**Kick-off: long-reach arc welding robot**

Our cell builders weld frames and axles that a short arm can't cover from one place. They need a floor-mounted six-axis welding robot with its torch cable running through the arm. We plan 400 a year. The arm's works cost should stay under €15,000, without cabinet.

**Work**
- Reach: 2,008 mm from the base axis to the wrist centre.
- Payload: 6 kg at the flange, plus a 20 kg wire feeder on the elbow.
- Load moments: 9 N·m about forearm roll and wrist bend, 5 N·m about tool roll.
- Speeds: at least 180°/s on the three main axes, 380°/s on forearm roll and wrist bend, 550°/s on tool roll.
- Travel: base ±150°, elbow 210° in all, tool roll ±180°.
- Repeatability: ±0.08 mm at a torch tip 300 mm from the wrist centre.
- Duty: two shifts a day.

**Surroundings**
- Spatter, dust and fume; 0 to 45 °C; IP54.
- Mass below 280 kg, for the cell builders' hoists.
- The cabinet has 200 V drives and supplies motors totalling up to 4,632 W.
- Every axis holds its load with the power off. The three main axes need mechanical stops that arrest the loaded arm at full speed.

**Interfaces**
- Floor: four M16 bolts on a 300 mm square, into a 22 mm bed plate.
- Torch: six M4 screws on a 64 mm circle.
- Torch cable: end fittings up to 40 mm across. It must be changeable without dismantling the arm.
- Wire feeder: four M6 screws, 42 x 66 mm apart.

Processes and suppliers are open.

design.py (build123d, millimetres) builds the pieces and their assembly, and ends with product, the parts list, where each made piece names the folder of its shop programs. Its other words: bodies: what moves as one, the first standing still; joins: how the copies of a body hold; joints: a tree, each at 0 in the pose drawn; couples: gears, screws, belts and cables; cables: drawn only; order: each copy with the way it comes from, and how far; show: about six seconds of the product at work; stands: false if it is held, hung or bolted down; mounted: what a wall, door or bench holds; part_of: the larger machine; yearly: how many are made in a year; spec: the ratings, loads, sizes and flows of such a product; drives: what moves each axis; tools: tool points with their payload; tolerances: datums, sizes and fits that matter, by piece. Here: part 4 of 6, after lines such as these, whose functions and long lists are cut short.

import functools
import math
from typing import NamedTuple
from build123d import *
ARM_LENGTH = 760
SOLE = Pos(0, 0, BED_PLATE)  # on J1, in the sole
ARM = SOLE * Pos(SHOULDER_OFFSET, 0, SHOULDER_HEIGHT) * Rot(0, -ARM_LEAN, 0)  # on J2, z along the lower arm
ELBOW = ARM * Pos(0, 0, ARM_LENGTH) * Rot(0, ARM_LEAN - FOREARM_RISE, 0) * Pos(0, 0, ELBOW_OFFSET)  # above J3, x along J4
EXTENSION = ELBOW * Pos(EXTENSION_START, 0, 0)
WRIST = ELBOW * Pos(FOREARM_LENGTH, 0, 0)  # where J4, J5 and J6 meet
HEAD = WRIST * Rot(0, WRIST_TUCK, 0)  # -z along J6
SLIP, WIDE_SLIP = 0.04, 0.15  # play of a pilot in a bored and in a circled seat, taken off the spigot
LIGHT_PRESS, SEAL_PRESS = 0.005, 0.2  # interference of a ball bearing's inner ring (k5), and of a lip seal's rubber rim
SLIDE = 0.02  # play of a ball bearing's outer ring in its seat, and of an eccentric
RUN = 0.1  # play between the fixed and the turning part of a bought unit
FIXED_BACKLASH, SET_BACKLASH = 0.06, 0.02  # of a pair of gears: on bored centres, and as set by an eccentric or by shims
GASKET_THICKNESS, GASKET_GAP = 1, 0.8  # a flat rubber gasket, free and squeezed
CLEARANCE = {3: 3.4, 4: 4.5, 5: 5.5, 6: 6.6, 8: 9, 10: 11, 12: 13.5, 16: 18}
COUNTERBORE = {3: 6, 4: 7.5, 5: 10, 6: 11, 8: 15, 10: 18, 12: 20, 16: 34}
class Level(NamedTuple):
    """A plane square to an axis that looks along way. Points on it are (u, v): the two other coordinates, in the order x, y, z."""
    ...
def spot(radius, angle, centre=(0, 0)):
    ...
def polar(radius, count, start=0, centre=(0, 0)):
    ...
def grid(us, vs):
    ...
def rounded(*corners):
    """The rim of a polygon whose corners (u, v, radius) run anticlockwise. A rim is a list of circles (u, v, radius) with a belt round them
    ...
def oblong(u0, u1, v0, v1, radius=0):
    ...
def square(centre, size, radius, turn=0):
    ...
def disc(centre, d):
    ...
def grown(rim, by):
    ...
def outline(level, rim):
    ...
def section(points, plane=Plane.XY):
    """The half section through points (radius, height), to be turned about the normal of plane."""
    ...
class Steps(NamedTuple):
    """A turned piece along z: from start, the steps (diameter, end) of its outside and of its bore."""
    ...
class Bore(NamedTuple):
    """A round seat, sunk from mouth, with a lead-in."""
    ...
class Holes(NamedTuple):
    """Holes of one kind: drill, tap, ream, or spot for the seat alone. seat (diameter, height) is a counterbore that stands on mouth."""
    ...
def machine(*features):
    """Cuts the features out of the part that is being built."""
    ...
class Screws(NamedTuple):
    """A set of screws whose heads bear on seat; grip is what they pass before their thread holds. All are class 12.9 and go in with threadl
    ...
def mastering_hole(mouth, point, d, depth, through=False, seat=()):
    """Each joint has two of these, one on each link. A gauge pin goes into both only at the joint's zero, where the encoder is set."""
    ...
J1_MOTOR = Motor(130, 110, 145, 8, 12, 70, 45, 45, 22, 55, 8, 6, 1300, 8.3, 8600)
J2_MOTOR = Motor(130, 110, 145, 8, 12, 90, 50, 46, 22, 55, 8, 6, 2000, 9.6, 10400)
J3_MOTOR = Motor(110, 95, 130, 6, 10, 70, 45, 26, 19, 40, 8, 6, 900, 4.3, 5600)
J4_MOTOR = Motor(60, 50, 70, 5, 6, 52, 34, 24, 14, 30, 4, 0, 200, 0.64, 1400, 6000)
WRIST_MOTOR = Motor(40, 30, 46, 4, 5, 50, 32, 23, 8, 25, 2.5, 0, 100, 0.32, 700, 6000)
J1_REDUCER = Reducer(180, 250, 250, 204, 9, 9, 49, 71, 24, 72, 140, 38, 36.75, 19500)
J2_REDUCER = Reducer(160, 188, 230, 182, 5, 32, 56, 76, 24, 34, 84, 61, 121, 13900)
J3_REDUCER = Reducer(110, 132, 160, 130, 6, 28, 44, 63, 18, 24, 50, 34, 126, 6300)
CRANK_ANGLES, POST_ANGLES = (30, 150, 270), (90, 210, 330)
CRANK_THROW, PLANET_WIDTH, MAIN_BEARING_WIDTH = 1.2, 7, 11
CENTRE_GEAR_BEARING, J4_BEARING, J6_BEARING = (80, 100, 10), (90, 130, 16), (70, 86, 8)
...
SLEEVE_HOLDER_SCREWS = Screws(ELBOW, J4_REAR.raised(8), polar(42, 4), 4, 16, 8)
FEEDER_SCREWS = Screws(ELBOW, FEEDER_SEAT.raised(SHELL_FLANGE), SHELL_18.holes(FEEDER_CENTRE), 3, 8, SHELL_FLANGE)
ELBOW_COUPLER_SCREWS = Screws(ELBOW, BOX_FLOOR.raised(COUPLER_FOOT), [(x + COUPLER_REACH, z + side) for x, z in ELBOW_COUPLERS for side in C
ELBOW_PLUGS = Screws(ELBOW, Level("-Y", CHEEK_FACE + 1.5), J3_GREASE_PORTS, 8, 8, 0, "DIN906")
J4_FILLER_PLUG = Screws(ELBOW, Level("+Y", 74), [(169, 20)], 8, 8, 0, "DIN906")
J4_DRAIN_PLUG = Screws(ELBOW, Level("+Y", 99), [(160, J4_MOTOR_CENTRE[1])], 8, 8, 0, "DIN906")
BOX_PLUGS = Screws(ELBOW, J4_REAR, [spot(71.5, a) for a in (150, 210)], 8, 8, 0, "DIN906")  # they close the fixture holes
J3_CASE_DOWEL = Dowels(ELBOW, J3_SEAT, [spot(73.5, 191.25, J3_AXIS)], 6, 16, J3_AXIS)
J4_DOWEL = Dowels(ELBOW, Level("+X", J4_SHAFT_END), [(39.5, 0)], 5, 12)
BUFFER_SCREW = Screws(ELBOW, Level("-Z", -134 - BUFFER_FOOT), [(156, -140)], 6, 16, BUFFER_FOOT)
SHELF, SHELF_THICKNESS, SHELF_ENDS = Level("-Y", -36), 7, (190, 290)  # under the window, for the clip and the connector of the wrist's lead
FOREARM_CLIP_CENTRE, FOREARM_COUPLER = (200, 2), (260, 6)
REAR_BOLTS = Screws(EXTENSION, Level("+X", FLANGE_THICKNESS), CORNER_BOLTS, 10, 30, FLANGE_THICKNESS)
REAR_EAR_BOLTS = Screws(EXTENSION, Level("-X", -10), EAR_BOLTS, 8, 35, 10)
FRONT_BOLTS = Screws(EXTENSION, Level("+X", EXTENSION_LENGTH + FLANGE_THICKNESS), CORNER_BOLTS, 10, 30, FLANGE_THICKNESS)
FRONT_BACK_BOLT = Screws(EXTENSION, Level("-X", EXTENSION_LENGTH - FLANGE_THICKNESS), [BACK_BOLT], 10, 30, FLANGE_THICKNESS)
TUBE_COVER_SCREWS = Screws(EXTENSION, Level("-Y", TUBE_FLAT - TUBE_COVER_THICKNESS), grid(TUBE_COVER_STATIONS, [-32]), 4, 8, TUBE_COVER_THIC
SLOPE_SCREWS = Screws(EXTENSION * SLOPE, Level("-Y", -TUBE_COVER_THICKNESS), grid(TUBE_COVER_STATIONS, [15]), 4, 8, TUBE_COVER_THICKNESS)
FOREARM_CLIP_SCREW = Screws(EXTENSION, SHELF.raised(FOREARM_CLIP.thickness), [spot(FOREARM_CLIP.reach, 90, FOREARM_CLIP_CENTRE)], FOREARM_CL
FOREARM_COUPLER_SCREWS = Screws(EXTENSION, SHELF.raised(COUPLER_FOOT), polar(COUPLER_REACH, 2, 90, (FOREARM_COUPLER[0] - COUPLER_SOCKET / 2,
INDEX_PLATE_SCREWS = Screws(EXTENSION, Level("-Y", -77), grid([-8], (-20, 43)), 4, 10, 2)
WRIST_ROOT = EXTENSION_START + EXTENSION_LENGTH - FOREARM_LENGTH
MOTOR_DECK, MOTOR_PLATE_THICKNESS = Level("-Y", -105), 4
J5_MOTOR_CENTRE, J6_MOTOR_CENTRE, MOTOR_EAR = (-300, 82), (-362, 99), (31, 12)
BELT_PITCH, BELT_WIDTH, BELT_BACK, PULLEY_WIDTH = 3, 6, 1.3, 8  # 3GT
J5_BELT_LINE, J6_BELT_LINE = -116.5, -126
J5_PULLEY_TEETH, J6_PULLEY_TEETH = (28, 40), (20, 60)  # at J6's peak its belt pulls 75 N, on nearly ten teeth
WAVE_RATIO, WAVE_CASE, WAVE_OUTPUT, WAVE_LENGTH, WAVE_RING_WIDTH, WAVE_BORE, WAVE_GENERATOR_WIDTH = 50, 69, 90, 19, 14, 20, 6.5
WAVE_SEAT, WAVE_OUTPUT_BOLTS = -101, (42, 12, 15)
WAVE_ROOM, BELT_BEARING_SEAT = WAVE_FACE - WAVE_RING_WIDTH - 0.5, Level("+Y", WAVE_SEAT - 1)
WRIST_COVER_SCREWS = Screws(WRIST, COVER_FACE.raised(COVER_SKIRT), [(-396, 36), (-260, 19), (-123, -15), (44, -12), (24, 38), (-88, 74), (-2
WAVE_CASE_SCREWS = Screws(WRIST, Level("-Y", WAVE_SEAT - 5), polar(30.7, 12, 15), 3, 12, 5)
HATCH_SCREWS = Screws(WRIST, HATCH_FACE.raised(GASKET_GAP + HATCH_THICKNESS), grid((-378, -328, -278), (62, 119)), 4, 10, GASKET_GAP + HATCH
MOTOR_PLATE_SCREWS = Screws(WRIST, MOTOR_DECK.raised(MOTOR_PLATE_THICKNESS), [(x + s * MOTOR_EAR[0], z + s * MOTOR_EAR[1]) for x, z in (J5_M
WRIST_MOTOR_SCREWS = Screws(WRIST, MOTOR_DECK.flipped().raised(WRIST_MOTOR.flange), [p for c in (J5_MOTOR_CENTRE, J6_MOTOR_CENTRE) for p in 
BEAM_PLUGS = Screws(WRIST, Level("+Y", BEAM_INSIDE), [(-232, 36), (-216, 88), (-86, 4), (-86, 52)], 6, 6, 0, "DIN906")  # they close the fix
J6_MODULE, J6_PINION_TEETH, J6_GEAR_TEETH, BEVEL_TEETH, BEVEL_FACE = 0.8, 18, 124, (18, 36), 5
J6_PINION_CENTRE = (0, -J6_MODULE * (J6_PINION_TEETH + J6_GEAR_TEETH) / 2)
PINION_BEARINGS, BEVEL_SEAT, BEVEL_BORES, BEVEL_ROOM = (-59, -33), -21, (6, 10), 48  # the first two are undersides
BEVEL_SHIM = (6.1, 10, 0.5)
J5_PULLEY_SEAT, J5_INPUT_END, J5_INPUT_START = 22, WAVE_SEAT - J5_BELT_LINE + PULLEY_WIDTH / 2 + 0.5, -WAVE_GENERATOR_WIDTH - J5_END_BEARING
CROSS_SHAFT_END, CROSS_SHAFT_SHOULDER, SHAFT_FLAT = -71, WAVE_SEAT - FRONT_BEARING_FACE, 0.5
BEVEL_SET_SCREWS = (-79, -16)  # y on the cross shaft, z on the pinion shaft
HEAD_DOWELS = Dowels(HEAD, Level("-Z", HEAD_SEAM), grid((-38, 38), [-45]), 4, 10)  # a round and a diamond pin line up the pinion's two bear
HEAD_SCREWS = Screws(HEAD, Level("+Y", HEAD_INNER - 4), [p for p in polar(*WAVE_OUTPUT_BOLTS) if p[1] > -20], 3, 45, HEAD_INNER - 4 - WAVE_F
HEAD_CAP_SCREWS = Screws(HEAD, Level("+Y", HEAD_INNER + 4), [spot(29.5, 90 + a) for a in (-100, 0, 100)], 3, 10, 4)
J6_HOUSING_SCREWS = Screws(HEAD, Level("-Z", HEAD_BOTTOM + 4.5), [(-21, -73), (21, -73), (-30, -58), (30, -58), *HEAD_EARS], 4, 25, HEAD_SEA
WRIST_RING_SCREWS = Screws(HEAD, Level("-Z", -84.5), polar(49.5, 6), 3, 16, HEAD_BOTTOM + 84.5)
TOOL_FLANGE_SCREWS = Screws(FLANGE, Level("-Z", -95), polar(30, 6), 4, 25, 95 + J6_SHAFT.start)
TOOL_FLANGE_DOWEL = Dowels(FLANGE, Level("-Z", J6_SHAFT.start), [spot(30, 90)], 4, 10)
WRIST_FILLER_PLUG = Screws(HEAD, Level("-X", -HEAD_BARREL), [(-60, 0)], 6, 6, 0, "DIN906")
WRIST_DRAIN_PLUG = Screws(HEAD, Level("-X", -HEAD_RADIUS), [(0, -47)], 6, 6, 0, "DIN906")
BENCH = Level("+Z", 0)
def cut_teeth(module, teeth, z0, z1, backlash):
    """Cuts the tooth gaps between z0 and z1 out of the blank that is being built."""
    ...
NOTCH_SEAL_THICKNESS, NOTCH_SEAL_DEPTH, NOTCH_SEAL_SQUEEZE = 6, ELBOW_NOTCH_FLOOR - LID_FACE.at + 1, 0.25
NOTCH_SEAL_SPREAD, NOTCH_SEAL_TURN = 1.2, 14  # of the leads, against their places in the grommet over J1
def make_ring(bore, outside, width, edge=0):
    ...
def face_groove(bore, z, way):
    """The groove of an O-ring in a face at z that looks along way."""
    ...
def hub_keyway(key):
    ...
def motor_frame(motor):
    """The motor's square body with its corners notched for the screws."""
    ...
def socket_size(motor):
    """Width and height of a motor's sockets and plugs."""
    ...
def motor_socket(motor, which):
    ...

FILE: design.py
def keyed(size, centre=(0, 0)):
    """A square with one corner cut off, so that a plug goes in one way only."""
    u, v, h = *centre, size / 2
    return rounded((u - h, v - h, 0), (u + h, v - h, 0), (u + h, v + h / 2, 0), (u + h / 2, v + h, 0), (u - h, v + h, 0))


@functools.cache
def make_stator(motor):
    journal, air_gap, back = motor.shaft / 2 + 3 + RUN / 2, motor.frame * 0.24 + 0.5, -motor.stator
    with BuildPart() as stator:
        extrude(outline(BENCH, square((0, 0), motor.frame, motor.frame / 13)), -motor.flange)
        extrude(outline(BENCH.raised(-motor.flange), motor_frame(motor)), motor.flange - motor.stator)
        revolve(section([(0, 0), (motor.pilot / 2 - SLIP / 2, 0), (motor.pilot / 2 - SLIP / 2, motor.flange / 2 - 0.5), (motor.pilot / 2 - 0.5, motor.flange / 2), (0, motor.flange / 2)]), Axis.Z)
        revolve(section([(0, motor.flange), (journal, motor.flange), (journal, -motor.flange - 2), (air_gap, -motor.flange - 2), (air_gap, back + 6), (journal, back + 6), (journal, back), (0, back)]), Axis.Z, mode=Mode.SUBTRACT)
        machine(Holes("flange holes", BENCH.raised(-motor.flange).flipped(), motor.holes, CLEARANCE[motor.screw], motor.flange, through=True))
        if motor.key:
            revolve(face_groove(motor.pilot + 2, 0, 1), Axis.Z, mode=Mode.SUBTRACT)
        motor_socket(motor, 0)
    return stator.part


def shaft_thread(motor):
    return Holes("end thread", BENCH.raised(motor.shaft_length), [(0, 0)], 6, 17, "tap")


@functools.cache
def make_rotor(motor):
    r, journal, magnets, back = motor.shaft / 2, motor.shaft / 2 + 3, motor.frame * 0.24, -motor.stator
    hub, tail = back - motor.brake / 2, back - motor.brake - motor.encoder / 2
    with BuildPart() as rotor:
        revolve(section([(0, motor.shaft_length), (r - 0.5, motor.shaft_length), (r, motor.shaft_length - 0.5), (r, motor.shoulder), (journal, motor.shoulder), (journal, -motor.flange - 2.3), (magnets, -motor.flange - 2.3), (magnets, back + 6.3), (journal, back + 6.3), (journal, back - 2), (r, back - 2), (r, hub + 2), (magnets, hub + 2), (magnets, hub - 2), (r / 2, hub - 2), (r / 2, tail + 1), (magnets * 0.7, tail + 1), (magnets * 0.7, tail), (0, tail)]), Axis.Z)
        if motor.key:  # DIN 6885 key, supplied with the motor
            extrude(outline(BENCH.raised(motor.shoulder + 4), oblong(r - 2, r + 2.5, -motor.key / 2, motor.key / 2)), motor.shaft_length - motor.shoulder - 8)
            machine(shaft_thread(motor))
        else:
            extrude(outline(BENCH.raised(motor.shoulder + 4), oblong(r - SHAFT_FLAT, r + 1, -r, r)), motor.shaft_length, mode=Mode.SUBTRACT)
    return rotor.part


@functools.cache
def make_brake(motor):
    """Spring-applied, released by 24 V; its disc is on the rotor."""
    front, hub, room = -motor.stator, -motor.stator - motor.brake / 2, motor.frame * 0.24 + 1
    with BuildPart() as brake:
        extrude(outline(BENCH.raised(front), motor_frame(motor)), -motor.brake)
        chamfer(brake.faces().sort_by(Axis.Z)[-1].edges(), 0.5)
        revolve(section([(0, front), (motor.shaft / 2 + 4, front), (motor.shaft / 2 + 4, hub + 2.3), (room, hub + 2.3), (room, hub - 2.3), (motor.shaft / 4 + 1, hub - 2.3), (motor.shaft / 4 + 1, front - motor.brake), (0, front - motor.brake)]), Axis.Z, mode=Mode.SUBTRACT)
    return brake.part


@functools.cache
def make_encoder(motor):
    """Multi-turn absolute encoder under its cap; its code disc is on the rotor."""
    front, r = -motor.stator - motor.brake, motor.frame * 0.35
    with BuildPart() as encoder:
        extrude(outline(BENCH.raised(front), disc((0, 0), 2 * r)), -motor.encoder)
        fillet(encoder.edges().sort_by(Axis.Z)[0], r / 7)
        extrude(outline(BENCH.raised(front), disc((0, 0), 1.5 * r)), -0.8 * motor.encoder, mode=Mode.SUBTRACT)
        motor_socket(motor, 1)
    return encoder.part


def plug_height(motor):
    return {130: 12, 110: 11, 60: 9, 40: 6.5}[motor.frame]


@functools.cache
def make_plug(motor):
    """An angled, keyed and latched plug; its nose points to -z."""
    d, height = socket_size(motor)
    with BuildPart() as plug:
        extrude(outline(BENCH, square((0, 0), d + 1, 2)), plug_height(motor))
        extrude(outline(BENCH, keyed(d - 4)), 1.5 - height)
        extrude(outline(BENCH.raised(1.5 - height), oblong(-d / 2 + 1.6, d / 2 - 1.6, -0.9, 0.9)), 1)  # latch
    return plug.part


def plug_place(motor, which):
    y, z = motor.sockets[which]
    return Level("-Y", y - socket_size(motor)[1]).place(0, z)


def case_holes(reducer):
    """The holes of a reducer's case flange."""
    start, end = Level("-Z", reducer.flange_start), reducer.flange_end - reducer.flange_start
    if reducer is J1_REDUCER:
        return Holes("case holes", start.raised(J1_CASE_SCREWS.grip - end), J1_CASE_SCREWS.points, CLEARANCE[10], J1_CASE_SCREWS.grip, through=True, seat=(COUNTERBORE[10], end - J1_CASE_SCREWS.grip))
    kind, axis = (J2_CASE_SCREWS, J2_AXIS) if reducer is J2_REDUCER else (J3_CASE_SCREWS, J3_AXIS)
    return Holes("case holes", start, [(u - axis[0], v - axis[1]) for u, v in kind.points], CLEARANCE[kind.d], end, through=True)


def carrier_holes(reducer):
    if reducer is J3_REDUCER:
        return Holes("through holes", BENCH.flipped(), [(u, v - ARM_LENGTH) for u, v in J3_HUB_SCREWS.points], CLEARANCE[8], reducer.length, through=True)
    kind = J1_CARRIER_SCREWS if reducer is J1_REDUCER else J2_HUB_SCREWS
    return Holes("carrier threads", BENCH.flipped(), kind.points, kind.d, kind.length - kind.grip + 3, "tap")


def seen_from_behind(points, axis=(0, 0)):
    """Points of a link, on the J2 or J3 reducer that is bolted to it."""
    return [(axis[0] - u, v - axis[1]) for u, v in points]


def dowel_holes(dowels, mouth, points):
    return dowels.holes("dowel holes")._replace(mouth=mouth, points=points)


CASE_PIN_HOLES = {
    J2_REDUCER: [
        dowel_holes(J2_CASE_DOWEL, BENCH.raised(J2_REDUCER.flange_end), seen_from_behind(J2_CASE_DOWEL.points, J2_AXIS))._replace(depth=J2_CASE_SCREWS.grip, through=True),
        mastering_hole(Level("-Z", J2_REDUCER.flange_start), *seen_from_behind([spot(*J2_MASTERING)]), 8, 10),
    ],
    J3_REDUCER: [dowel_holes(J3_CASE_DOWEL, BENCH.raised(J3_REDUCER.flange_end), seen_from_behind(J3_CASE_DOWEL.points, J3_AXIS))],
}
CARRIER_PIN_HOLES = {
    J1_REDUCER: dowel_holes(J1_DOWEL, BENCH.flipped(), J1_DOWEL.points),
    J2_REDUCER: dowel_holes(J2_HUB_DOWEL, BENCH.flipped(), seen_from_behind(J2_HUB_DOWEL.points)),
    J3_REDUCER: dowel_holes(J3_HUB_DOWELS, BENCH.flipped(), seen_from_behind(J3_HUB_DOWELS.points, J3_ON_ARM)),
}


def bearing_places(reducer):
    return reducer.disc_room[0] - MAIN_BEARING_WIDTH, reducer.disc_room[1]


def journal(reducer):
    return reducer.carrier / 2 - 4


@functools.cache
def make_reducer_case(reducer):
    r, (low, high) = reducer, bearing_places(reducer)
    mouth, seat, pins = r.carrier / 2 + RUN / 2, r.carrier / 2 + 5, r.carrier / 2 + 2
    with BuildPart() as case:
        nose = [(r.nose / 2 - 1, r.nose_start), (r.nose / 2, r.nose_start + 1)] + [(r.nose / 2, r.flange_start), (r.flange / 2 - 1, r.flange_start), (r.flange / 2, r.flange_start + 1)] * (r.nose < r.flange)
        outside = [*nose, (r.flange / 2, r.flange_end - 1), (r.flange / 2 - 1, r.flange_end), (r.spigot / 2 - SLIP / 2, r.flange_end), (r.spigot / 2 - SLIP / 2, r.length - 1), (r.spigot / 2 - 1, r.length)]
        inside = [(mouth, r.length), (mouth, high + MAIN_BEARING_WIDTH), (seat, high + MAIN_BEARING_WIDTH), (seat, high), (pins, high), (pins, low + MAIN_BEARING_WIDTH), (seat, low + MAIN_BEARING_WIDTH), (seat, low), (mouth, low), (mouth, r.nose_start)]
        revolve(section(outside + inside), Axis.Z)
        revolve(face_groove(r.spigot + 2, r.flange_end, 1), Axis.Z, mode=Mode.SUBTRACT)
        machine(case_holes(r), *CASE_PIN_HOLES.get(r, []))
    return case.part


@functools.cache
def make_main_bearing(reducer):
    """One of the pair of angular ball bearings that carry the joint."""
    return make_ring(2 * journal(reducer) + RUN, reducer.carrier + 10, MAIN_BEARING_WIDTH)


def crank_size(reducer):
    return round(reducer.carrier / 11)


def carrier_post(reducer, angle, grow=0):
    outer, inner, r = journal(reducer) - 7, reducer.bore / 2 + 9, reducer.carrier / 30
    reach = 26 if reducer is J3_REDUCER else 22
    return [(*spot(outer - r / 2, angle - reach), r + grow), (*spot(outer - r / 2, angle), r + grow), (*spot(outer - r / 2, angle + reach), r + grow), (*spot(inner + r, angle), r + grow)]


CARRIER_PORTS = {J1_REDUCER: J1_DRAIN_PORT, J2_REDUCER: seen_from_behind(J2_HUB_PLUG.points)[0], J3_REDUCER: seen_from_behind(J3_HUB_PLUG.points, J3_ON_ARM)[0]}  # behind the grease plugs


@functools.cache
def make_carrier(reducer):
    r, (low, high), (floor, roof) = reducer, bearing_places(reducer), reducer.disc_room
    face, bore = r.carrier / 2 - SLIP / 2, r.bore / 2
    with BuildPart() as carrier:
        revolve(section([(bore, 0), (face - 1, 0), (face, 1), (face, low - 0.1), (journal(r), low - 0.1), (journal(r), floor), (bore, floor)]), Axis.Z)
        revolve(section([(bore, roof), (journal(r), roof), (journal(r), high + MAIN_BEARING_WIDTH + 0.1), (face, high + MAIN_BEARING_WIDTH + 0.1), (face, r.length), (bore, r.length)]), Axis.Z)
        extrude([outline(BENCH.raised(floor), carrier_post(r, a)) for a in POST_ANGLES], roof - floor)
        extrude([outline(BENCH.raised(floor - 8), disc(spot(r.crank_circle / 2, a), crank_size(r))) for a in CRANK_ANGLES], r.length, mode=Mode.SUBTRACT)
        revolve(face_groove(CARRIER_O_RINGS[r], 0, -1), Axis.Z, mode=Mode.SUBTRACT)
        machine(carrier_holes(r), CARRIER_PIN_HOLES[r])
        extrude(outline(BENCH, disc(CARRIER_PORTS[r], GREASE_HOLE)), floor, mode=Mode.SUBTRACT)
        if r is not J3_REDUCER:
            revolve(Pos(*CARRIER_PORTS[r]) * face_groove(PORT_O_RING, 0, -1), Axis(CARRIER_PORTS[r], (0, 0, 1)), mode=Mode.SUBTRACT)
        if r is J1_REDUCER:
            machine(Bore("centre gear bearing seat", BENCH.raised(r.length), (0, 0), CENTRE_GEAR_BEARING[1] + SLIDE, CENTRE_GEAR_BEARING[2]), Bore("relief", BENCH.raised(r.length - CENTRE_GEAR_BEARING[2]), (0, 0), 93, 2, 0))
    return carrier.part


def disc_width(reducer):
    return (reducer.disc_room[1] - reducer.disc_room[0]) / 2 - 1


@functools.cache
def make_cycloid_disc(reducer):
    """Its lobes, like the teeth and ring pins of the unit, are left out"""
    with BuildPart() as plate:
        extrude(outline(BENCH, disc((0, 0), reducer.carrier + 1)), disc_width(reducer))
        windows = [carrier_post(reducer, a, CRANK_THROW + 0.3) for a in POST_ANGLES] + [disc(spot(reducer.crank_circle / 2, a), crank_size(reducer) + 6) for a in CRANK_ANGLES]
        extrude([outline(BENCH, rim) for rim in windows + [disc((0, 0), reducer.bore + 3)]], disc_width(reducer), mode=Mode.SUBTRACT)
    return plate.part


def disc_places(reducer):
    return [Pos(side * CRANK_THROW, 0, reducer.disc_room[0] + 0.5 + k * (disc_width(reducer) + 1)) for k, side in enumerate((1, -1))]


@functools.cache
def make_crank(reducer):
    """A crankshaft with its two eccentrics and its planet gear."""
    with BuildPart() as crank:
        extrude(outline(BENCH.raised(reducer.disc_room[0] - 8), disc((0, 0), crank_size(reducer))), reducer.length + 10 - reducer.disc_room[0])
        for place in disc_places(reducer):
            extrude(outline(BENCH.raised(place.position.Z), disc((place.position.X, 0), crank_size(reducer) + 6)), disc_width(reducer))
        extrude(outline(BENCH.raised(reducer.length + 1), disc((0, 0), reducer.planet)), PLANET_WIDTH)
    return crank.part


def crank_places(reducer):
    return [Pos(*spot(reducer.crank_circle / 2, a)) for a in CRANK_ANGLES]


def make_input_gear(reducer, motor, screw, motor_face):
    """Supplied with the reducer, bored and keyed for the motor. z counts from the motor's flange."""
    tip, teeth, hub = motor_face - screw.seat.at, reducer.crank_circle - reducer.planet - 1, motor.shaft + 14
    with BuildPart() as gear:
        revolve(section(Steps(motor.shoulder, [(hub, motor.shaft_length + 3), (teeth, tip)], [(motor.shaft + 0.02, motor.shaft_length + 1), (CLEARANCE[6], tip)]).profile), Axis.Z)
        extrude(outline(BENCH.raised(motor.shoulder), oblong(0, motor.shaft / 2 + KEYWAY_DEPTH, -motor.key / 2, motor.key / 2)), motor.shaft_length - motor.shoulder, mode=Mode.SUBTRACT)
    return gear.part


def make_centre_gear():
    """Supplied with the J1 reducer: the small gear drives the planets, the large one meshes with the motor's pinion."""
    start, (bore, _, width) = DECK_SEAT + J1_REDUCER.length, CENTRE_GEAR_BEARING
    steps = [(bore + LIGHT_PRESS, start), (bore + 6, start + 1), (J1_REDUCER.crank_circle - J1_REDUCER.planet - 3, J1_GEAR_BOTTOM), (J1_MODULE * (CENTRE_GEAR_TEETH + 2), J1_GEAR_BOTTOM + J1_GEAR_WIDTH), (bore + 6, J1_GEAR_ROOM_TOP), (bore + LIGHT_PRESS, J1_GEAR_ROOM_TOP + width)]
    with BuildPart() as gear:
        revolve(section(Steps(start - width, steps, [(TUBE_OUTSIDE + 3, J1_GEAR_ROOM_TOP + width)]).profile), Axis.Z)
        cut_teeth(J1_MODULE, CENTRE_GEAR_TEETH, J1_GEAR_BOTTOM - 1, J1_GEAR_BOTTOM + J1_GEAR_WIDTH + 1, FIXED_BACKLASH)
    return gear.part


GEARBOX_MOTOR_THREADS = Holes("motor threads", Level("-Z", -GEARBOX_ADAPTER), J4_MOTOR.holes, 5, 8, "tap")
GEARBOX_THREADS = Holes("output threads", BENCH.raised(GEARBOX_LENGTH), polar(*GEARBOX_OUTPUT_BOLTS), 5, 8, "tap")


def make_gearbox_case():
    """Two planetary stages; z counts from the face that it is mounted on."""
    with BuildPart() as case:
        extrude(outline(BENCH.raised(-GEARBOX_ADAPTER), square((0, 0), J4_MOTOR.frame, 5)), GEARBOX_ADAPTER - 6)
        revolve(section([(0, -6), (GEARBOX_FLANGE / 2, -6), (GEARBOX_FLANGE / 2, 0), (GEARBOX_BODY / 2 - SLIP / 2, 0), (GEARBOX_BODY / 2 - SLIP / 2, 63), (GEARBOX_BODY / 2 - 1, 64), (0, 64)]), Axis.Z)
        revolve(section([(0, -GEARBOX_ADAPTER), (J4_MOTOR.pilot / 2, -GEARBOX_ADAPTER), (J4_MOTOR.pilot / 2, 3 - GEARBOX_ADAPTER), (12, 3 - GEARBOX_ADAPTER), (12, 0), (27, 0), (27, 52), (22 + RUN / 2, 52), (22 + RUN / 2, 64), (0, 64)]), Axis.Z, mode=Mode.SUBTRACT)
        machine(Holes("flange holes", BENCH, polar(*GEARBOX_BOLTS), CLEARANCE[5], 6, through=True), GEARBOX_MOTOR_THREADS)
    return case.part


def make_gearbox_output():
    with BuildPart() as output:
        revolve(section([(8, 0.3), (26.5, 0.3), (26.5, 51.7), (22, 51.7), (22, GEARBOX_LENGTH), (10 - SLIP / 4, GEARBOX_LENGTH), (10 - SLIP / 4, GEARBOX_LENGTH + 3.5), (9.5, GEARBOX_LENGTH + 4), (0, GEARBOX_LENGTH + 4), (0, 11), (8, 11)]), Axis.Z)
        machine(GEARBOX_THREADS)
    return output.part


WAVE_CASE_THREADS = Holes("case threads", BENCH, WAVE_CASE_SCREWS.points, 3, 8, "tap")
WAVE_OUTPUT_THREADS = Holes("output threads", Level("-Z", -WAVE_LENGTH), polar(*WAVE_OUTPUT_BOLTS), 3, 9, "tap")
SPLINE_RADIUS, WAVE_CASE_LENGTH = 26, 16


def make_wave_case():
    """Circular spline and inner ring of the crossed roller bearing; z counts outward from its seat."""
    with BuildPart() as case:
        revolve(section(Steps(-WAVE_CASE_LENGTH, [(WAVE_CASE - SLIP, 0)], [(2 * SPLINE_RADIUS + RUN, 0)]).profile), Axis.Z)
        machine(WAVE_CASE_THREADS)
    return case.part


def make_wave_output():
    """Flexspline and outer ring."""
    r, race, back, top, floor = WAVE_OUTPUT / 2 - SLIP / 2, WAVE_CASE / 2 + RUN / 2, -WAVE_LENGTH, WAVE_RING_WIDTH - WAVE_LENGTH, -WAVE_CASE_LENGTH - 1
    with BuildPart() as output:
        revolve(section([(SPLINE_RADIUS - 1, back), (r - 0.5, back), (r, back + 0.5), (r, top), (race, top), (race, floor), (SPLINE_RADIUS, floor), (SPLINE_RADIUS, -0.5), (SPLINE_RADIUS - 1, -0.5)]), Axis.Z)
        machine(WAVE_OUTPUT_THREADS)
    return output.part


def make_wave_generator():
    """Its hub lies between the input shaft's two bearings."""
    bore, hub, cam, back, front = WAVE_BORE / 2 + SLIDE / 2, WAVE_BORE / 2 + 1.1, SPLINE_RADIUS - 1 - RUN / 2, -WAVE_GENERATOR_WIDTH, WAVE_SEAT - BELT_BEARING_SEAT.at
    with BuildPart() as generator:
        revolve(section([(bore, back), (hub, back), (hub, back + 0.3), (cam, back + 0.3), (cam, 0), (hub + 0.7, 0), (hub + 0.7, front), (bore, front)]), Axis.Z)
        hub_keyway("Wave generator key")
    return generator.part


def pulley_radius(teeth):
    return teeth * BELT_PITCH / 2 / math.pi - 0.38


def set_screw_thread(radius, bore, z):
    return Holes("set screw thread", Level("+X", radius), [(0, z)], 3, radius - bore / 2, "tap")


def set_screw_hole(radius, z):
    extrude(outline(Level("+X", 0), disc((0, z), 3)), radius + 1, mode=Mode.SUBTRACT)

class Pulley(NamedTuple):
    """A timing pulley with two flanges, about its belt's middle; z points outward."""

    teeth: int
    bore: float
    hub: tuple = ()  # diameter, length
    set_screw: float = 0
    key: str = ""

    @property
    def thread(self):
        return set_screw_thread(self.hub[0] / 2 if self.set_screw else pulley_radius(self.teeth), self.bore, self.set_screw)


J5_SMALL_PULLEY, J5_LARGE_PULLEY = Pulley(J5_PULLEY_TEETH[0], 8), Pulley(J5_PULLEY_TEETH[1], J5_PULLEY_SEAT)
J6_SMALL_PULLEY, J6_LARGE_PULLEY = Pulley(J6_PULLEY_TEETH[0], 8, (17, 7), -7.5), Pulley(J6_PULLEY_TEETH[1], 8, (9.6, 1), key="J6 pulley key")


def make_pulley(pulley):
    r, half = pulley_radius(pulley.teeth), PULLEY_WIDTH / 2
    with BuildPart() as wheel:
        extrude(outline(BENCH.raised(-half), disc((0, 0), 2 * r)), PULLEY_WIDTH)
        extrude([outline(BENCH.raised(-half), disc(p, 1.7)) for p in polar(r - 0.3, pulley.teeth, 180 / pulley.teeth)], PULLEY_WIDTH, mode=Mode.SUBTRACT)
        extrude([outline(BENCH.raised(z), disc((0, 0), 2 * r + 4)) for z in (-half, half - 0.6)], 0.6)
        if pulley.hub:
            extrude(outline(BENCH.raised(-half), disc((0, 0), pulley.hub[0])), -pulley.hub[1])
        extrude(outline(BENCH.raised(half), disc((0, 0), pulley.bore + 0.02)), -30, mode=Mode.SUBTRACT)
        set_screw_hole(max(r, 9), pulley.set_screw)
        if pulley.key:
            hub_keyway(pulley.key)
    return wheel.part


def make_belt(motor_centre, teeth):
    """Its teeth are left out"""
    inside = [(*motor_centre, pulley_radius(teeth[0])), (0, 0, pulley_radius(teeth[1]))]
    with BuildPart() as belt:
        extrude(outline(BENCH.raised(-BELT_WIDTH / 2), grown(inside, BELT_BACK)), BELT_WIDTH)
        extrude(outline(BENCH.raised(-BELT_WIDTH / 2), inside), BELT_WIDTH, mode=Mode.SUBTRACT)
    return belt.part


def belt_length(motor_centre, teeth):
    """The next whole tooth under the drawn path, so that the motor plate's slots keep their travel for tensioning."""
    span, (small, large) = math.hypot(*motor_centre), (t * BELT_PITCH for t in teeth)
    return BELT_PITCH * math.floor((2 * span + (small + large) / 2 + ((large - small) / math.pi) ** 2 / 4 / span) / BELT_PITCH)


BEVEL_HUBS, BEVEL_KEYS = (12, 18), ("Bevel pinion key", "Bevel gear key")
BEVEL_BACKS = (J6_PINION_CENTRE[1] - CROSS_SHAFT_SHOULDER - BEVEL_SHIM[2], -BEVEL_SEAT)  # from the apex
BEVEL_SCREW_PLACES = (J6_PINION_CENTRE[1] - BEVEL_SET_SCREWS[0], -BEVEL_SET_SCREWS[1])


def make_bevel(which):
    """A straight bevel gear, module 1; the apex of its cone is the origin, its hub lies toward -z, the set screw on +x, and the pinion's keyway under a tooth."""
    teeth, mate = BEVEL_TEETH[which], BEVEL_TEETH[1 - which]
    cone, reach = math.atan2(teeth, mate), math.hypot(teeth, mate) / 2
    inner, shift = 1 - BEVEL_FACE / reach, 0.3 * (1 - 2 * which)
    at = lambda height, part=1: (part * (teeth / 2 + height * math.cos(cone)), part * (height * math.sin(cone) - mate / 2))
    pitch = teeth / 2 / math.cos(cone)  # of the spur gear on the back cone
    base = pitch * math.cos(math.radians(20))
    unrolled = lambda r: math.sqrt((max(r, base) / base) ** 2 - 1) - math.acos(base / max(r, base))
    half_gap = lambda height: math.degrees(((math.pi / 2 + SET_BACKLASH / 2 - 0.73 * shift) / 2 / pitch - unrolled(pitch) + unrolled(pitch + height)) / math.cos(cone))
    heights = [shift + h for h in (-1.25, -0.6, -0.2, 0.2, 0.6, 1.15)]
    gap = lambda part: Wire.make_polygon([(*spot(at(h, part)[0], side * half_gap(h)), at(h, part)[1]) for side, run in ((-1, heights), (1, heights[::-1])) for h in run])
    hub, back, bore = BEVEL_HUBS[which] / 2, -BEVEL_BACKS[which], BEVEL_BORES[which] / 2
    heel, toe = at(shift - 1.9), at(shift - 1.9, inner)
    with BuildPart() as gear:
        revolve(section([(bore, back), (hub, back), (hub, heel[1]), heel, at(shift + 1), at(shift + 1, inner), toe, (bore, toe[1])]), Axis.Z)
        one = Solid.make_loft([gap(1.1), gap(inner - 0.1)], ruled=True)
        add([Rot(0, 0, (k + (1 - which) / 2) * 360 / teeth) * one for k in range(teeth)], mode=Mode.SUBTRACT)
        set_screw_hole(hub, -BEVEL_SCREW_PLACES[which])
        hub_keyway(BEVEL_KEYS[which])
    return gear.part


CLAMP_OUTSIDE, CLAMP_BORE, CLAMP_WIDTH = 68, 32, 30  # its rubber insert grips the harness sleeve, and is drawn as one with the body
CLAMP_HEIGHT = HARNESS_PORT[1] - CLAMP_FOOT
CLAMP_THREAD = Holes("foot thread", Level("-Z", -CLAMP_HEIGHT), [(0, 0)], 6, 14, "tap")


def make_conduit_clamp():
    with BuildPart() as clamp:
        side = Level("+Y", -CLAMP_WIDTH / 2)
        extrude(outline(side, disc((0, 0), CLAMP_OUTSIDE - 6)), CLAMP_WIDTH)
        extrude([outline(side.raised(y), disc((0, 0), CLAMP_OUTSIDE)) for y in (0, 9, 18, 27)], 3)  # ribs
        extrude(outline(side, oblong(-22, 22, -CLAMP_HEIGHT, -10, 3)), CLAMP_WIDTH)
        extrude(outline(side, disc((0, 0), CLAMP_BORE)), CLAMP_WIDTH, mode=Mode.SUBTRACT)
        machine(CLAMP_THREAD)
    return clamp.part


def clip_height(clip):
    """Of the leads' middle over the foot."""
    return clip.bore / 2 + clip.thickness + 0.2


def make_clip(clip):
    """Its foot lies on z = 0, and the leads run along x."""
    side, middle = Level("+X", -clip.width / 2), (0, clip_height(clip))
    with BuildPart() as band:
        extrude(outline(side, disc(middle, clip.bore + 2 * clip.thickness)), clip.width)
        extrude(outline(side, oblong(0, clip.reach + clip.screw + 2, 0, clip.thickness)), clip.width)
        extrude(outline(side, disc(middle, clip.bore)), clip.width, mode=Mode.SUBTRACT)
        extrude(outline(BENCH, disc((0, clip.reach), CLEARANCE[clip.screw])), clip.thickness, mode=Mode.SUBTRACT)
    return band.part


# Each lead's diameter, and its place in the grommet over J1
RING_LEADS, LEAD_CIRCLE = ("J4 power", "J5 power", "J6 power", "Feeder", "J3 encoder", "J4 encoder", "J5 encoder", "J6 encoder"), 10.5
LEADS = {
    "J1 power": (11, spot(20.5, 70)),
    "J1 encoder": (6, spot(20.5, 110)),
    "J2 power": (11, spot(20.5, 25)),
    "J2 encoder": (6, spot(20.5, -15)),
    "J3 power": (8, (0, 0)),
    **{name: (6, place) for name, place in zip(RING_LEADS, polar(LEAD_CIRCLE, len(RING_LEADS)))},
}
ELBOW_LEADS = dict(zip(("J3 encoder", "J3 power", "J4 power", "J4 encoder"), polar(9, 4, 135)))  # in the elbow's grommet


def make_grommet(hole, wall, leads):
    """It seals and grips each lead in a hole of its own; the slits by which the leads are laid in are left out"""
    r = (hole + SEAL_PRESS) / 2
    with BuildPart() as grommet:
        revolve(section([(0, 2), (r + 3, 2), (r + 3, 0), (r, 0), (r, -wall), (r + 1, -wall), (r, -wall - 2), (0, -wall - 2)]), Axis.Z)
        extrude([outline(BENCH.raised(2), disc(place, LEADS[name][0])) for name, place in leads.items()], -wall - 4, mode=Mode.SUBTRACT)
    return grommet.part


RECEPTACLE_LENGTH = 22  # to each side of the face that it stands on


@functools.cache
def make_connector(shell):
    """A keyed circular receptacle with a square flange."""
    with BuildPart() as connector:
        extrude(outline(BENCH, square((0, 0), shell.flange, 4)), SHELL_FLANGE)
        extrude(outline(BENCH, disc((0, 0), shell.body)), -RECEPTACLE_LENGTH)
        extrude(outline(BENCH, disc((0, 0), shell.thread)), RECEPTACLE_LENGTH)
        extrude(outline(BENCH.raised(6), keyed(round(0.58 * shell.body))), RECEPTACLE_LENGTH - 6, mode=Mode.SUBTRACT)
        machine(Holes("flange holes", BENCH.raised(SHELL_FLANGE), shell.holes(), CLEARANCE[3], SHELL_FLANGE, through=True))
    return connector.part


COUPLER_RIM = oblong(-COUPLER[0] / 2, COUPLER[0] / 2, -COUPLER[1] / 2, COUPLER[1] / 2, 2)
COUPLER_NOSE, COUPLER_DEPTH = rounded((-14, -6, 0), (14, -6, 0), (14, 3, 0), (11, 6, 0), (-14, 6, 0)), 10  # keyed by its cut corner


@functools.cache
def make_coupler_socket(upright):
    """Its mouth lies on z = 0. It stands upright by an ear, or lies on two feet."""
    with BuildPart() as socket:
        extrude(outline(BENCH, COUPLER_RIM), -COUPLER_SOCKET)
        if upright:
            extrude(outline(BENCH, oblong(-COUPLER[0] / 2, COUPLER[0] / 2, 0, COUPLER_REACH + 6, 2)), -COUPLER_FOOT)
            machine(Holes("screw holes", BENCH, grid(COUPLER_EAR_HOLES, [COUPLER_REACH]), CLEARANCE[4], COUPLER_FOOT, through=True))
        else:
            feet = Level("+Y", COUPLER_FOOT - COUPLER[1] / 2)
            extrude(outline(feet, oblong(-COUPLER_REACH - 4.5, COUPLER_REACH + 4.5, 4 - COUPLER_SOCKET, -4, 2)), -COUPLER_FOOT)
            machine(Holes("screw holes", feet, polar(COUPLER_REACH, 2, 0, (0, -COUPLER_SOCKET / 2)), CLEARANCE[4], COUPLER_FOOT, through=True))
        extrude(outline(BENCH, COUPLER_NOSE), -COUPLER_DEPTH - 0.5, mode=Mode.SUBTRACT)
        extrude(outline(BENCH.raised(-COUPLER_DEPTH - 0.5), oblong(-14.5, 14.5, -1, 1)), 1.6, mode=Mode.SUBTRACT)  # for the latch
    return socket.part


@functools.cache
def make_coupler_plug():
    with BuildPart() as plug:
        extrude(outline(BENCH, COUPLER_RIM), COUPLER_PLUG)
        extrude(outline(BENCH, COUPLER_NOSE), -COUPLER_DEPTH)
        extrude(outline(BENCH.raised(-COUPLER_DEPTH), oblong(-14.4, 14.4, -0.9, 0.9)), 1)  # latch
    return plug.part


# ---------------------------------------------------------------- Places

PLATE_INSIDE = Level("+X", BOX_REAR - GASKET_GAP)
EARTH_POINTS = [SOLE * EARTH_FACE.place(y, z, 180 * (y > 0)) for y, z in EARTH_STUD.points] + [SOLE * PLATE_INSIDE.place(*PLATE_STUD, 180)]  # the last is on the connector plate
LARGE_LUGS, SMALL_LUGS = EARTH_POINTS[:4] + EARTH_POINTS[8:], EARTH_POINTS[4:8]
J1_UNIT = SOLE * Pos(0, 0, DECK_SEAT)
J2_CASE, J2_CARRIER = SOLE * Level("+Y", J2_FACE).place(*J2_AXIS), ARM * Level("+Y", J2_FACE).place()
J3_CASE, J3_CARRIER = ELBOW * Level("+Y", J3_FACE).place(*J3_AXIS), ARM * Level("+Y", J3_FACE).place(*J3_ON_ARM)
J4_LINE = ELBOW * Level("+X", 0).place()
GEARBOX = ELBOW * GEARBOX_FACE.flipped().place(*J4_MOTOR_CENTRE)
J5_CASE, J5_OUTPUT = WRIST * Level("-Y", WAVE_SEAT).place(), HEAD * Level("-Y", WAVE_SEAT).place()
J6_PINION_LINE = HEAD * Pos(*J6_PINION_CENTRE) * Rot(0, 0, 90)
CROSS_SHAFT_LINE = HEAD * Level("-Y", CROSS_SHAFT_END).place(turn=90)
BEVEL_PINION = HEAD * Level("+Y", J6_PINION_CENTRE[1]).place(turn=90)
NOTCH_SEAL = ELBOW * LID_FACE.place(*ELBOW_NOTCH, ELBOW_NOTCH_ANGLE) * Rot(-90, 0, 0) * Pos(0, 0, 2)
COUPLERS = {
    "Elbow power": ELBOW * BOX_FLOOR.raised(COUPLER_FOOT).place(*ELBOW_COUPLERS[0], -90),
    "Elbow signal": ELBOW * BOX_FLOOR.raised(COUPLER_FOOT).place(*ELBOW_COUPLERS[1], -90),
    "Forearm": EXTENSION * Level("+X", FOREARM_COUPLER[0]).place(SHELF.at - COUPLER[1] / 2, FOREARM_COUPLER[1], 90),
}

J1_FRAME = SOLE * J1_MOTOR_FACE.flipped().place(*J1_MOTOR_CENTRE, -J1_MOTOR_ANGLE)
J2_FRAME = SOLE * J2_MOTOR_FACE.flipped().place(*J2_AXIS)
J3_FRAME = ELBOW * J3_MOTOR_FACE.flipped().place(*J3_AXIS, 180)
J4_FRAME = GEARBOX * Pos(0, 0, -GEARBOX_ADAPTER) * Rot(0, 0, 90)
J5_FRAME = WRIST * MOTOR_DECK.place(*J5_MOTOR_CENTRE, 180)
J6_FRAME = WRIST * MOTOR_DECK.place(*J6_MOTOR_CENTRE)
MOTORS = {"J1": (J1_MOTOR, J1_FRAME), "J2": (J2_MOTOR, J2_FRAME), "J3": (J3_MOTOR, J3_FRAME), "J4": (J4_MOTOR, J4_FRAME), "J5": (WRIST_MOTOR, J5_FRAME), "J6": (WRIST_MOTOR, J6_FRAME)}

PULLEYS = {
    "J5 motor pulley": (J5_SMALL_PULLEY, J5_FRAME * Pos(0, 0, MOTOR_DECK.at - J5_BELT_LINE)),
    "J5 pulley": (J5_LARGE_PULLEY, WRIST * Level("-Y", J5_BELT_LINE).place(turn=90)),
    "J6 motor pulley": (J6_SMALL_PULLEY, J6_FRAME * Pos(0, 0, MOTOR_DECK.at - J6_BELT_LINE)),
    "J6 pulley": (J6_LARGE_PULLEY, HEAD * Level("-Y", J6_BELT_LINE).place(turn=90)),
}
SADDLES = {  # copy: its place, the span of its screws
    **{f"Cable saddle-{k + 1}": (ARM * Level("+Y", ARM_COVER_FACE).place(*p), SADDLE_SPAN) for k, p in enumerate(ARM_SADDLES)},
    "Cable saddle-3": (ELBOW * LID_UNDERSIDE.flipped().place(*LID_SADDLE[0], -LID_SADDLE[1]), SADDLE_SPAN),
    "Wide cable saddle-1": (ELBOW * LID_UNDERSIDE.flipped().place(*LID_WIDE_SADDLE[0], -LID_WIDE_SADDLE[1]), WIDE_SADDLE_SPAN),
}


def set_screw(place, bore, z):
    return Screws(place, Level("+X", bore / 2 - SHAFT_FLAT + 4), [(0, z)], 3, 4, 0, "ISO4026")


def sunk_o_ring(z, way):
    return Pos(0, 0, z - way * GROOVE_DEPTH / 2)


# name: the screws, the body that they belong to
SCREWS = {
    "Floor bolt": (FLOOR_SCREWS, "base"),
    "J1 carrier screw": (J1_CARRIER_SCREWS, "base"),
    "Connector plate screw": (CONNECTOR_PLATE_SCREWS, "base"),
    "Connector screw": (CONNECTOR_SCREWS, "base"),
    "Board screw": (BOARD_SCREWS, "base"),
    "Battery box screw": (BATTERY_BOX_SCREWS, "base"),
    "Battery lid screw": (BATTERY_LID_SCREWS, "base"),
    "Earth screw": (EARTH_SCREW, "base"),
    "Earth stud": (EARTH_STUD, "base"),
    "Stop pin screw": (STOP_PIN_SCREW, "base"),
    "Base clip screw": (BASE_CLIP_SCREW, "base"),
    "Base feeder screw": (BASE_FEEDER_SCREWS, "base"),
    "J1 drain plug": (J1_DRAIN_PLUG, "base"),
    "Deck plug": (DECK_PLUGS, "base"),
    "J1 case screw": (J1_CASE_SCREWS, "turret"),
    "J1 motor screw": (J1_MOTOR_SCREWS, "turret"),
    "J1 pinion screw": (J1_PINION_SCREW, "J1 rotor"),
    "Dog screw": (DOG_SCREWS, "turret"),
    "J2 case screw": (J2_CASE_SCREWS, "turret"),
    "J2 motor screw": (J2_MOTOR_SCREWS, "turret"),
    "J2 gear screw": (J2_GEAR_SCREW, "J2 rotor"),
    "Post screw": (POST_SCREWS, "turret"),
    "Bracket screw": (BRACKET_SCREW, "turret"),
    "Clamp screw": (CLAMP_SCREW, "turret"),
    "Clip screw": (CLIP_SCREW, "turret"),
    "Cable cap screw": (CAP_SCREWS, "turret"),
    "J2 index screw": (J2_INDEX_SCREWS, "turret"),
    "J1 grease plug": (J1_PLUGS, "turret"),
    "Turret grease plug": (TURRET_PLUG, "turret"),
    "J2 hub screw": (J2_HUB_SCREWS, "lower arm"),
    "J3 hub screw": (J3_HUB_SCREWS, "lower arm"),
    "Arm cover screw": (ARM_COVER_SCREWS, "lower arm"),
    "Arm saddle screw": (ARM_SADDLE_SCREWS, "lower arm"),
    "J2 hub grease plug": (J2_HUB_PLUG, "lower arm"),
    "J3 hub grease plug": (J3_HUB_PLUG, "lower arm"),
    "Upper buffer screw": (ARM_BUFFER_SCREW, "lower arm"),
    "J3 case screw": (J3_CASE_SCREWS, "elbow"),
    "J3 motor screw": (J3_MOTOR_SCREWS, "elbow"),
    "J3 gear screw": (J3_GEAR_SCREW, "J3 rotor"),
    "Lid screw": (LID_SCREWS, "elbow"),
    "Lid saddle screw": (LID_SADDLE_SCREWS, "elbow"),
    "Gearbox screw": (GEARBOX_SCREWS, "elbow"),
    "J4 motor screw": (J4_MOTOR_SCREWS, "elbow"),
    "J4 pinion screw": (J4_PINION_SCREWS, "J4 pinion"),
    "J4 retainer screw": (J4_RETAINER_SCREWS, "elbow"),
    "Sleeve holder screw": (SLEEVE_HOLDER_SCREWS, "elbow"),
    "Elbow grease plug": (ELBOW_PLUGS, "elbow"),
    "Buffer screw": (BUFFER_SCREW, "elbow"),
    "J4 filler plug": (J4_FILLER_PLUG, "elbow"),
    "J4 drain plug": (J4_DRAIN_PLUG, "elbow"),
    "Box plug": (BOX_PLUGS, "elbow"),
    "Elbow feeder screw": (FEEDER_SCREWS, "elbow"),
    "Elbow socket screw": (ELBOW_COUPLER_SCREWS, "elbow"),
    "J4 flange screw": (J4_FLANGE_SCREWS, "forearm"),
    "Index plate screw": (INDEX_PLATE_SCREWS, "forearm"),
    "Rear bolt": (REAR_BOLTS, "forearm"),
    "Ear bolt": (REAR_EAR_BOLTS, "forearm"),
    "Front bolt": (FRONT_BOLTS, "forearm"),
    "Back bolt": (FRONT_BACK_BOLT, "forearm"),
    "Extension cover screw": (TUBE_COVER_SCREWS, "forearm"),
    "Extension slope screw": (SLOPE_SCREWS, "forearm"),
    "Forearm clip screw": (FOREARM_CLIP_SCREW, "forearm"),
    "Forearm socket screw": (FOREARM_COUPLER_SCREWS, "forearm"),
    "Wrist cover screw": (WRIST_COVER_SCREWS, "forearm"),
    "Hatch screw": (HATCH_SCREWS, "forearm"),
    "Beam plug": (BEAM_PLUGS, "forearm"),
    "J5 case screw": (WAVE_CASE_SCREWS, "forearm"),
    "Motor plate screw": (MOTOR_PLATE_SCREWS, "forearm"),
    "Wrist motor screw": (WRIST_MOTOR_SCREWS, "forearm"),
    "Head screw": (HEAD_SCREWS, "head"),
    "Head cap screw": (HEAD_CAP_SCREWS, "head"),
    "J6 housing screw": (J6_HOUSING_SCREWS, "head"),
    "Wrist ring screw": (WRIST_RING_SCREWS, "head"),
    "Wrist filler plug": (WRIST_FILLER_PLUG, "head"),

    "Wrist drain plug": (WRIST_DRAIN_PLUG, "head"),
    "Tool flange screw": (TOOL_FLANGE_SCREWS, "flange"),
    "J5 motor pulley screw": (set_screw(PULLEYS["J5 motor pulley"][1], 8, 0), "J5 rotor"),
    "J5 pulley screw": (set_screw(PULLEYS["J5 pulley"][1], J5_PULLEY_SEAT, 0), "J5 input"),
    "J6 motor pulley screw": (set_screw(PULLEYS["J6 motor pulley"][1], 8, J6_SMALL_PULLEY.set_screw), "J6 rotor"),
    "J6 pulley screw": (set_screw(PULLEYS["J6 pulley"][1], 8, 0), "J6 cross shaft"),
    "Bevel pinion screw": (set_screw(BEVEL_PINION, BEVEL_BORES[0], -BEVEL_SCREW_PLACES[0]), "J6 cross shaft"),
    "Bevel gear screw": (set_screw(J6_PINION_LINE, BEVEL_BORES[1], -BEVEL_SCREW_PLACES[1]), "J6 pinion"),
}
# name: the dowels, their body, the piece that they are pressed into
DOWELS = {
    "J1 dowel": (J1_DOWEL, "base", "Base"),
    "J2 case dowel": (J2_CASE_DOWEL, "turret", "Turret"),
    "J2 hub dowel": (J2_HUB_DOWEL, "lower arm", "Lower arm"),
    "J3 hub dowel": (J3_HUB_DOWELS, "lower arm", "Lower arm"),
    "J3 case dowel": (J3_CASE_DOWEL, "elbow", "Elbow housing"),
    "J4 dowel": (J4_DOWEL, "forearm", "J4 hollow shaft"),
    "Head dowel": (HEAD_DOWELS._replace(points=HEAD_DOWELS.points[:1]), "head", "Wrist head"),
    "Head diamond pin": (HEAD_DOWELS._replace(points=HEAD_DOWELS.points[1:], pilot=HEAD_DOWELS.points[0]), "head", "Wrist head"),
    "Tool flange dowel": (TOOL_FLANGE_DOWEL, "flange", "J6 hollow shaft"),
}

# ---------------------------------------------------------------- Harness where it runs inside


def at(frame, *point):
    return (frame * Pos(*point)).position


def toward(frame, *way):
    return at(frame, *way) - frame.position


def run(body, frame, *points):
    return [(body, at(frame, *p)) for p in points]


def tangents(route):
    """At each point a cable keeps nearer to the way of its shorter leg."""
    ways = [(b[1] - a[1]) / (b[1] - a[1]).length ** 2 for a, b in zip(route, route[1:])]
    return [(a + b).normalized() for a, b in zip(ways[:1] + ways, ways + ways[-1:])]


def beside(route, u, v, spread=()):
    """The way of one cable of a bundle, u and v off its middle; spread says how much of that holds at the first points, and its last number from there on."""
    across, out = Vector(0, 1, 0), []
    for k, ((body, point), way) in enumerate(zip(route, tangents(route))):
        across = (across - way * across.dot(way)).normalized()
        out.append((body, point + (across * u + way.cross(across) * v) * (spread[min(k, len(spread) - 1)] if spread else 1)))
    return out


def cable(d, route, finish="black rubber"):
    return {"d": d, "finish": finish, "through": [[body, [round(c, 1) for c in point], [round(c, 3) for c in way]] for (body, point), way in zip(route, tangents(route))]}


def cable_tie(route, k, d):
    """A band round the sleeve at point k of its route."""
    body, point = route[k]
    return cable(d, [(body, point + tangents(route)[k] * along) for along in (-2.5, 2.5)], "black plastic")


CLIP_LEVEL = PILLAR_FACE.at - clip_height(BASE_CLIP)
TO_THE_CLIP = run("base", SOLE, (-126, -38, 46), (-94, -64, 68), (-56, -77, 97), *[(BASE_CLIP_CENTRE[0] + x, BASE_CLIP_CENTRE[1], CLIP_LEVEL) for x in (-16, 0, 16)])
# From the clip the leads lie free in a sleeve, once round the inside of the base and up the cable tube: J1's 170 degrees twist 960 mm of them, under 180 degrees a metre
BASE_LOOP_STATIONS = [(90, 101), (101, 90), (102, 76), (103, 62), (103, 48), (101, 36), (97, 28), (90, 26), (79, 29), (61, 45), (41, 79), (14, 127)]  # radius and height, every 40 degrees
BASE_LOOP = run("base", SOLE, *[(*spot(radius, 310 + 40 * k), z) for k, (radius, z) in enumerate(BASE_LOOP_STATIONS)], (0, 0, 190))
RISER = run("turret", SOLE, (0, 0, 280), (0, 0, 304), (0, 0, 328), (0, 0, 348))
CROSSING = run("turret", SOLE, (22, 4, 392), (72, 10, 402), (128, -4, 366), (HARNESS_PORT[0], -50, HARNESS_PORT[1]), (HARNESS_PORT[0], -146, HARNESS_PORT[1]), (HARNESS_PORT[0], -172, HARNESS_PORT[1]), (144, -214, 366))
J2_LOOP = run("turret", SOLE, (152, -244, 420), (148, -240, 480)) + run("lower arm", ARM, (-28, -221, 58), (-22, -188, 130))
CHANNEL = run("lower arm", ARM, *[(x, HARNESS_DEPTH, z + along) for (x, z), ways in zip(ARM_SADDLES, ((0, 40), (-40, 0))) for along in ways])
J3_LOOP = run("lower arm", ARM, (-18, -178, 612), (-46, -182, 715), (-30, -180, 785)) + run("elbow", ELBOW, (44, -174, -140))
IN_THE_NOTCH = run("elbow", NOTCH_SEAL, *[(0, ELBOW_HARNESS - LID_FACE.at, z) for z in (-18, -2, NOTCH_SEAL_THICKNESS + 2, 26)])
IN_THE_BOX = run("elbow", ELBOW, (146, -164, -14), (LID_SADDLE[0][0], -164, LID_SADDLE[0][1]), (99, -157, 41), (92, -144, 22))
TRUNK = RISER + CROSSING + J2_LOOP + CHANNEL + J3_LOOP + IN_THE_NOTCH + IN_THE_BOX
SPREAD = [1] * len(RISER) + [0.78] * len(CROSSING + J2_LOOP + CHANNEL + J3_LOOP) + [NOTCH_SEAL_SPREAD] * len(IN_THE_NOTCH) + [0.78]  # apart in the grommet and the notch seal, and bundled elsewhere
SHOULDER_LOOP = run("turret", SOLE, (120, 56, 351), (152, 56, 352), (206, 64, 378), (218, 70, 418))


def from_receptacle(frame, level, point, body="base"):
    """A lead's start on the back of a receptacle."""
    return run(body, frame, *[level.point(*point, -RECEPTACLE_LENGTH - length) for length in (0, 18)])


def from_connector(name, k):
    return from_receptacle(SOLE, CONNECTOR_PLATE_SCREWS.seat, spot(10, 60 * k, CONNECTORS[name][0]))


def at_coupler(name, body, side, k):
    """The two points by which lead k leaves a coupler: its plug on side 1, its socket on side -1."""
    end = COUPLER_PLUG if side > 0 else -COUPLER_SOCKET
    return run(body, COUPLERS[name], *[(7.5 * k - 11, 0, end + side * length) for length in (0, 14)])


def to_plug(axis, which, body, side):
    """A lead's last two points; side is the way, in the motor's frame, in which it leaves its plug."""
    motor, frame = MOTORS[axis]
    middle, reach = plug_place(motor, which) * Pos(0, 0, plug_height(motor) / 2), (socket_size(motor)[0] + 1) / 2
    return run(body, frame, *[middle.position + Vector(side) * length for length in (reach + 10, reach)])


def through_grommet(name):
    k, (u, v) = list(ELBOW_LEADS).index(name), ELBOW_LEADS[name]
    x, z = GROMMET_CENTRE[0] - u, GROMMET_CENTRE[1] + v
    return run("elbow", ELBOW, (x + 4, -42, z - 14), (x, -12, z), (x, 30, z), (x, 58, z), (x - 22 + 3 * k, 96 + 2 * k, z - 30))


def round_sleeve(body, k, *points):
    return run(body, ELBOW, *[(x, *spot(radius, angle + 17 * k)) for x, radius, angle in points])


def through_j4(k):
    """Between the sleeve and the liner, and in a loose wave, which takes the twist, to the clip."""
    y, z = spot(4.3, 45 + 90 * k, (SHELF.at - clip_height(FOREARM_CLIP), FOREARM_CLIP_CENTRE[1]))
    return (
        round_sleeve("elbow", k, (120, 35, 182), (142, 29, 195))
        + round_sleeve("forearm", k, (186, 29, 200), (230, 29, 200), (295, 37, 245), (360, 38, 185))
        + run("forearm", EXTENSION, *[(FOREARM_CLIP_CENTRE[0] + x, y, z) for x in (-20, -6, 8)])
    )


def into_wrist(k):
    y, z = spot(42, 124 - 8 * k)
    return round_sleeve("forearm", -k / 2, (565, 40, 165)) + run("forearm", WRIST, (WRIST_ROOT - 18, y, z), (WRIST_ROOT + 10, y, z + 1), (WRIST_ROOT + 34, y, 56))


def riser(name, route=RISER):
    """A lead from under the stop pin's boss, round the base's loop and on through its hole in the grommet."""
    v, u = LEADS[name][1]
    return beside((TO_THE_CLIP + BASE_LOOP)[::-1], u, v, (0.8, 0.7))[::-1] + beside(route, u, -v, SPREAD)


def to_lug(k):
    """The last two points of an earth core."""
    return run("base", EARTH_POINTS[k], *[(LUG_REACH, 0, LUG_HEIGHT + length) for length in (4, 0)])


def earth_cores():
    """The motors' earth cores part from their leads at the backs of the receptacles."""
    main, power = (lambda k, name=name: from_connector(name, k)[:1] for name in ("Main power connector", "Power connector"))
    cores = [  # diameter, start, way; one for each of the base's lugs
        (5, main(4.5), [(-186, 3, 48), (-172, 13, 42), (-169, 47, 39), (-188, 69, 55), (-184, 75, 83)]),
        (4, main(0), [(-185, 15, 59), (-179, 40, 65), (-187, 68, 93)]),
        (4, main(3), [(-186, -6, 58), (-172, 24, 60), (-176, 56, 74), (-187, 78, 108)]),
        (3, to_lug(-1)[::-1], [(-180, 59, 98), (-179, 60, 103), (-184, 69, 129)]),
        (3, power(2), [(-187, -61, 71), (-180, -69, 85)]),
        (2, power(3), [(-186, -65, 60), (-181, -76, 76), (-180, -78, 98)]),
        (2, power(4), [(-186, -61, 51), (-180, -80, 74), (-181, -82, 114)]),
        (2, power(5), [(-186, -51, 49), (-176, -76, 58), (-184, -86, 96), (-179, -82, 130)]),
    ]
    return [cable(d, start + run("base", SOLE, *way) + to_lug(k), "green plastic") for k, (d, start, way) in enumerate(cores)]
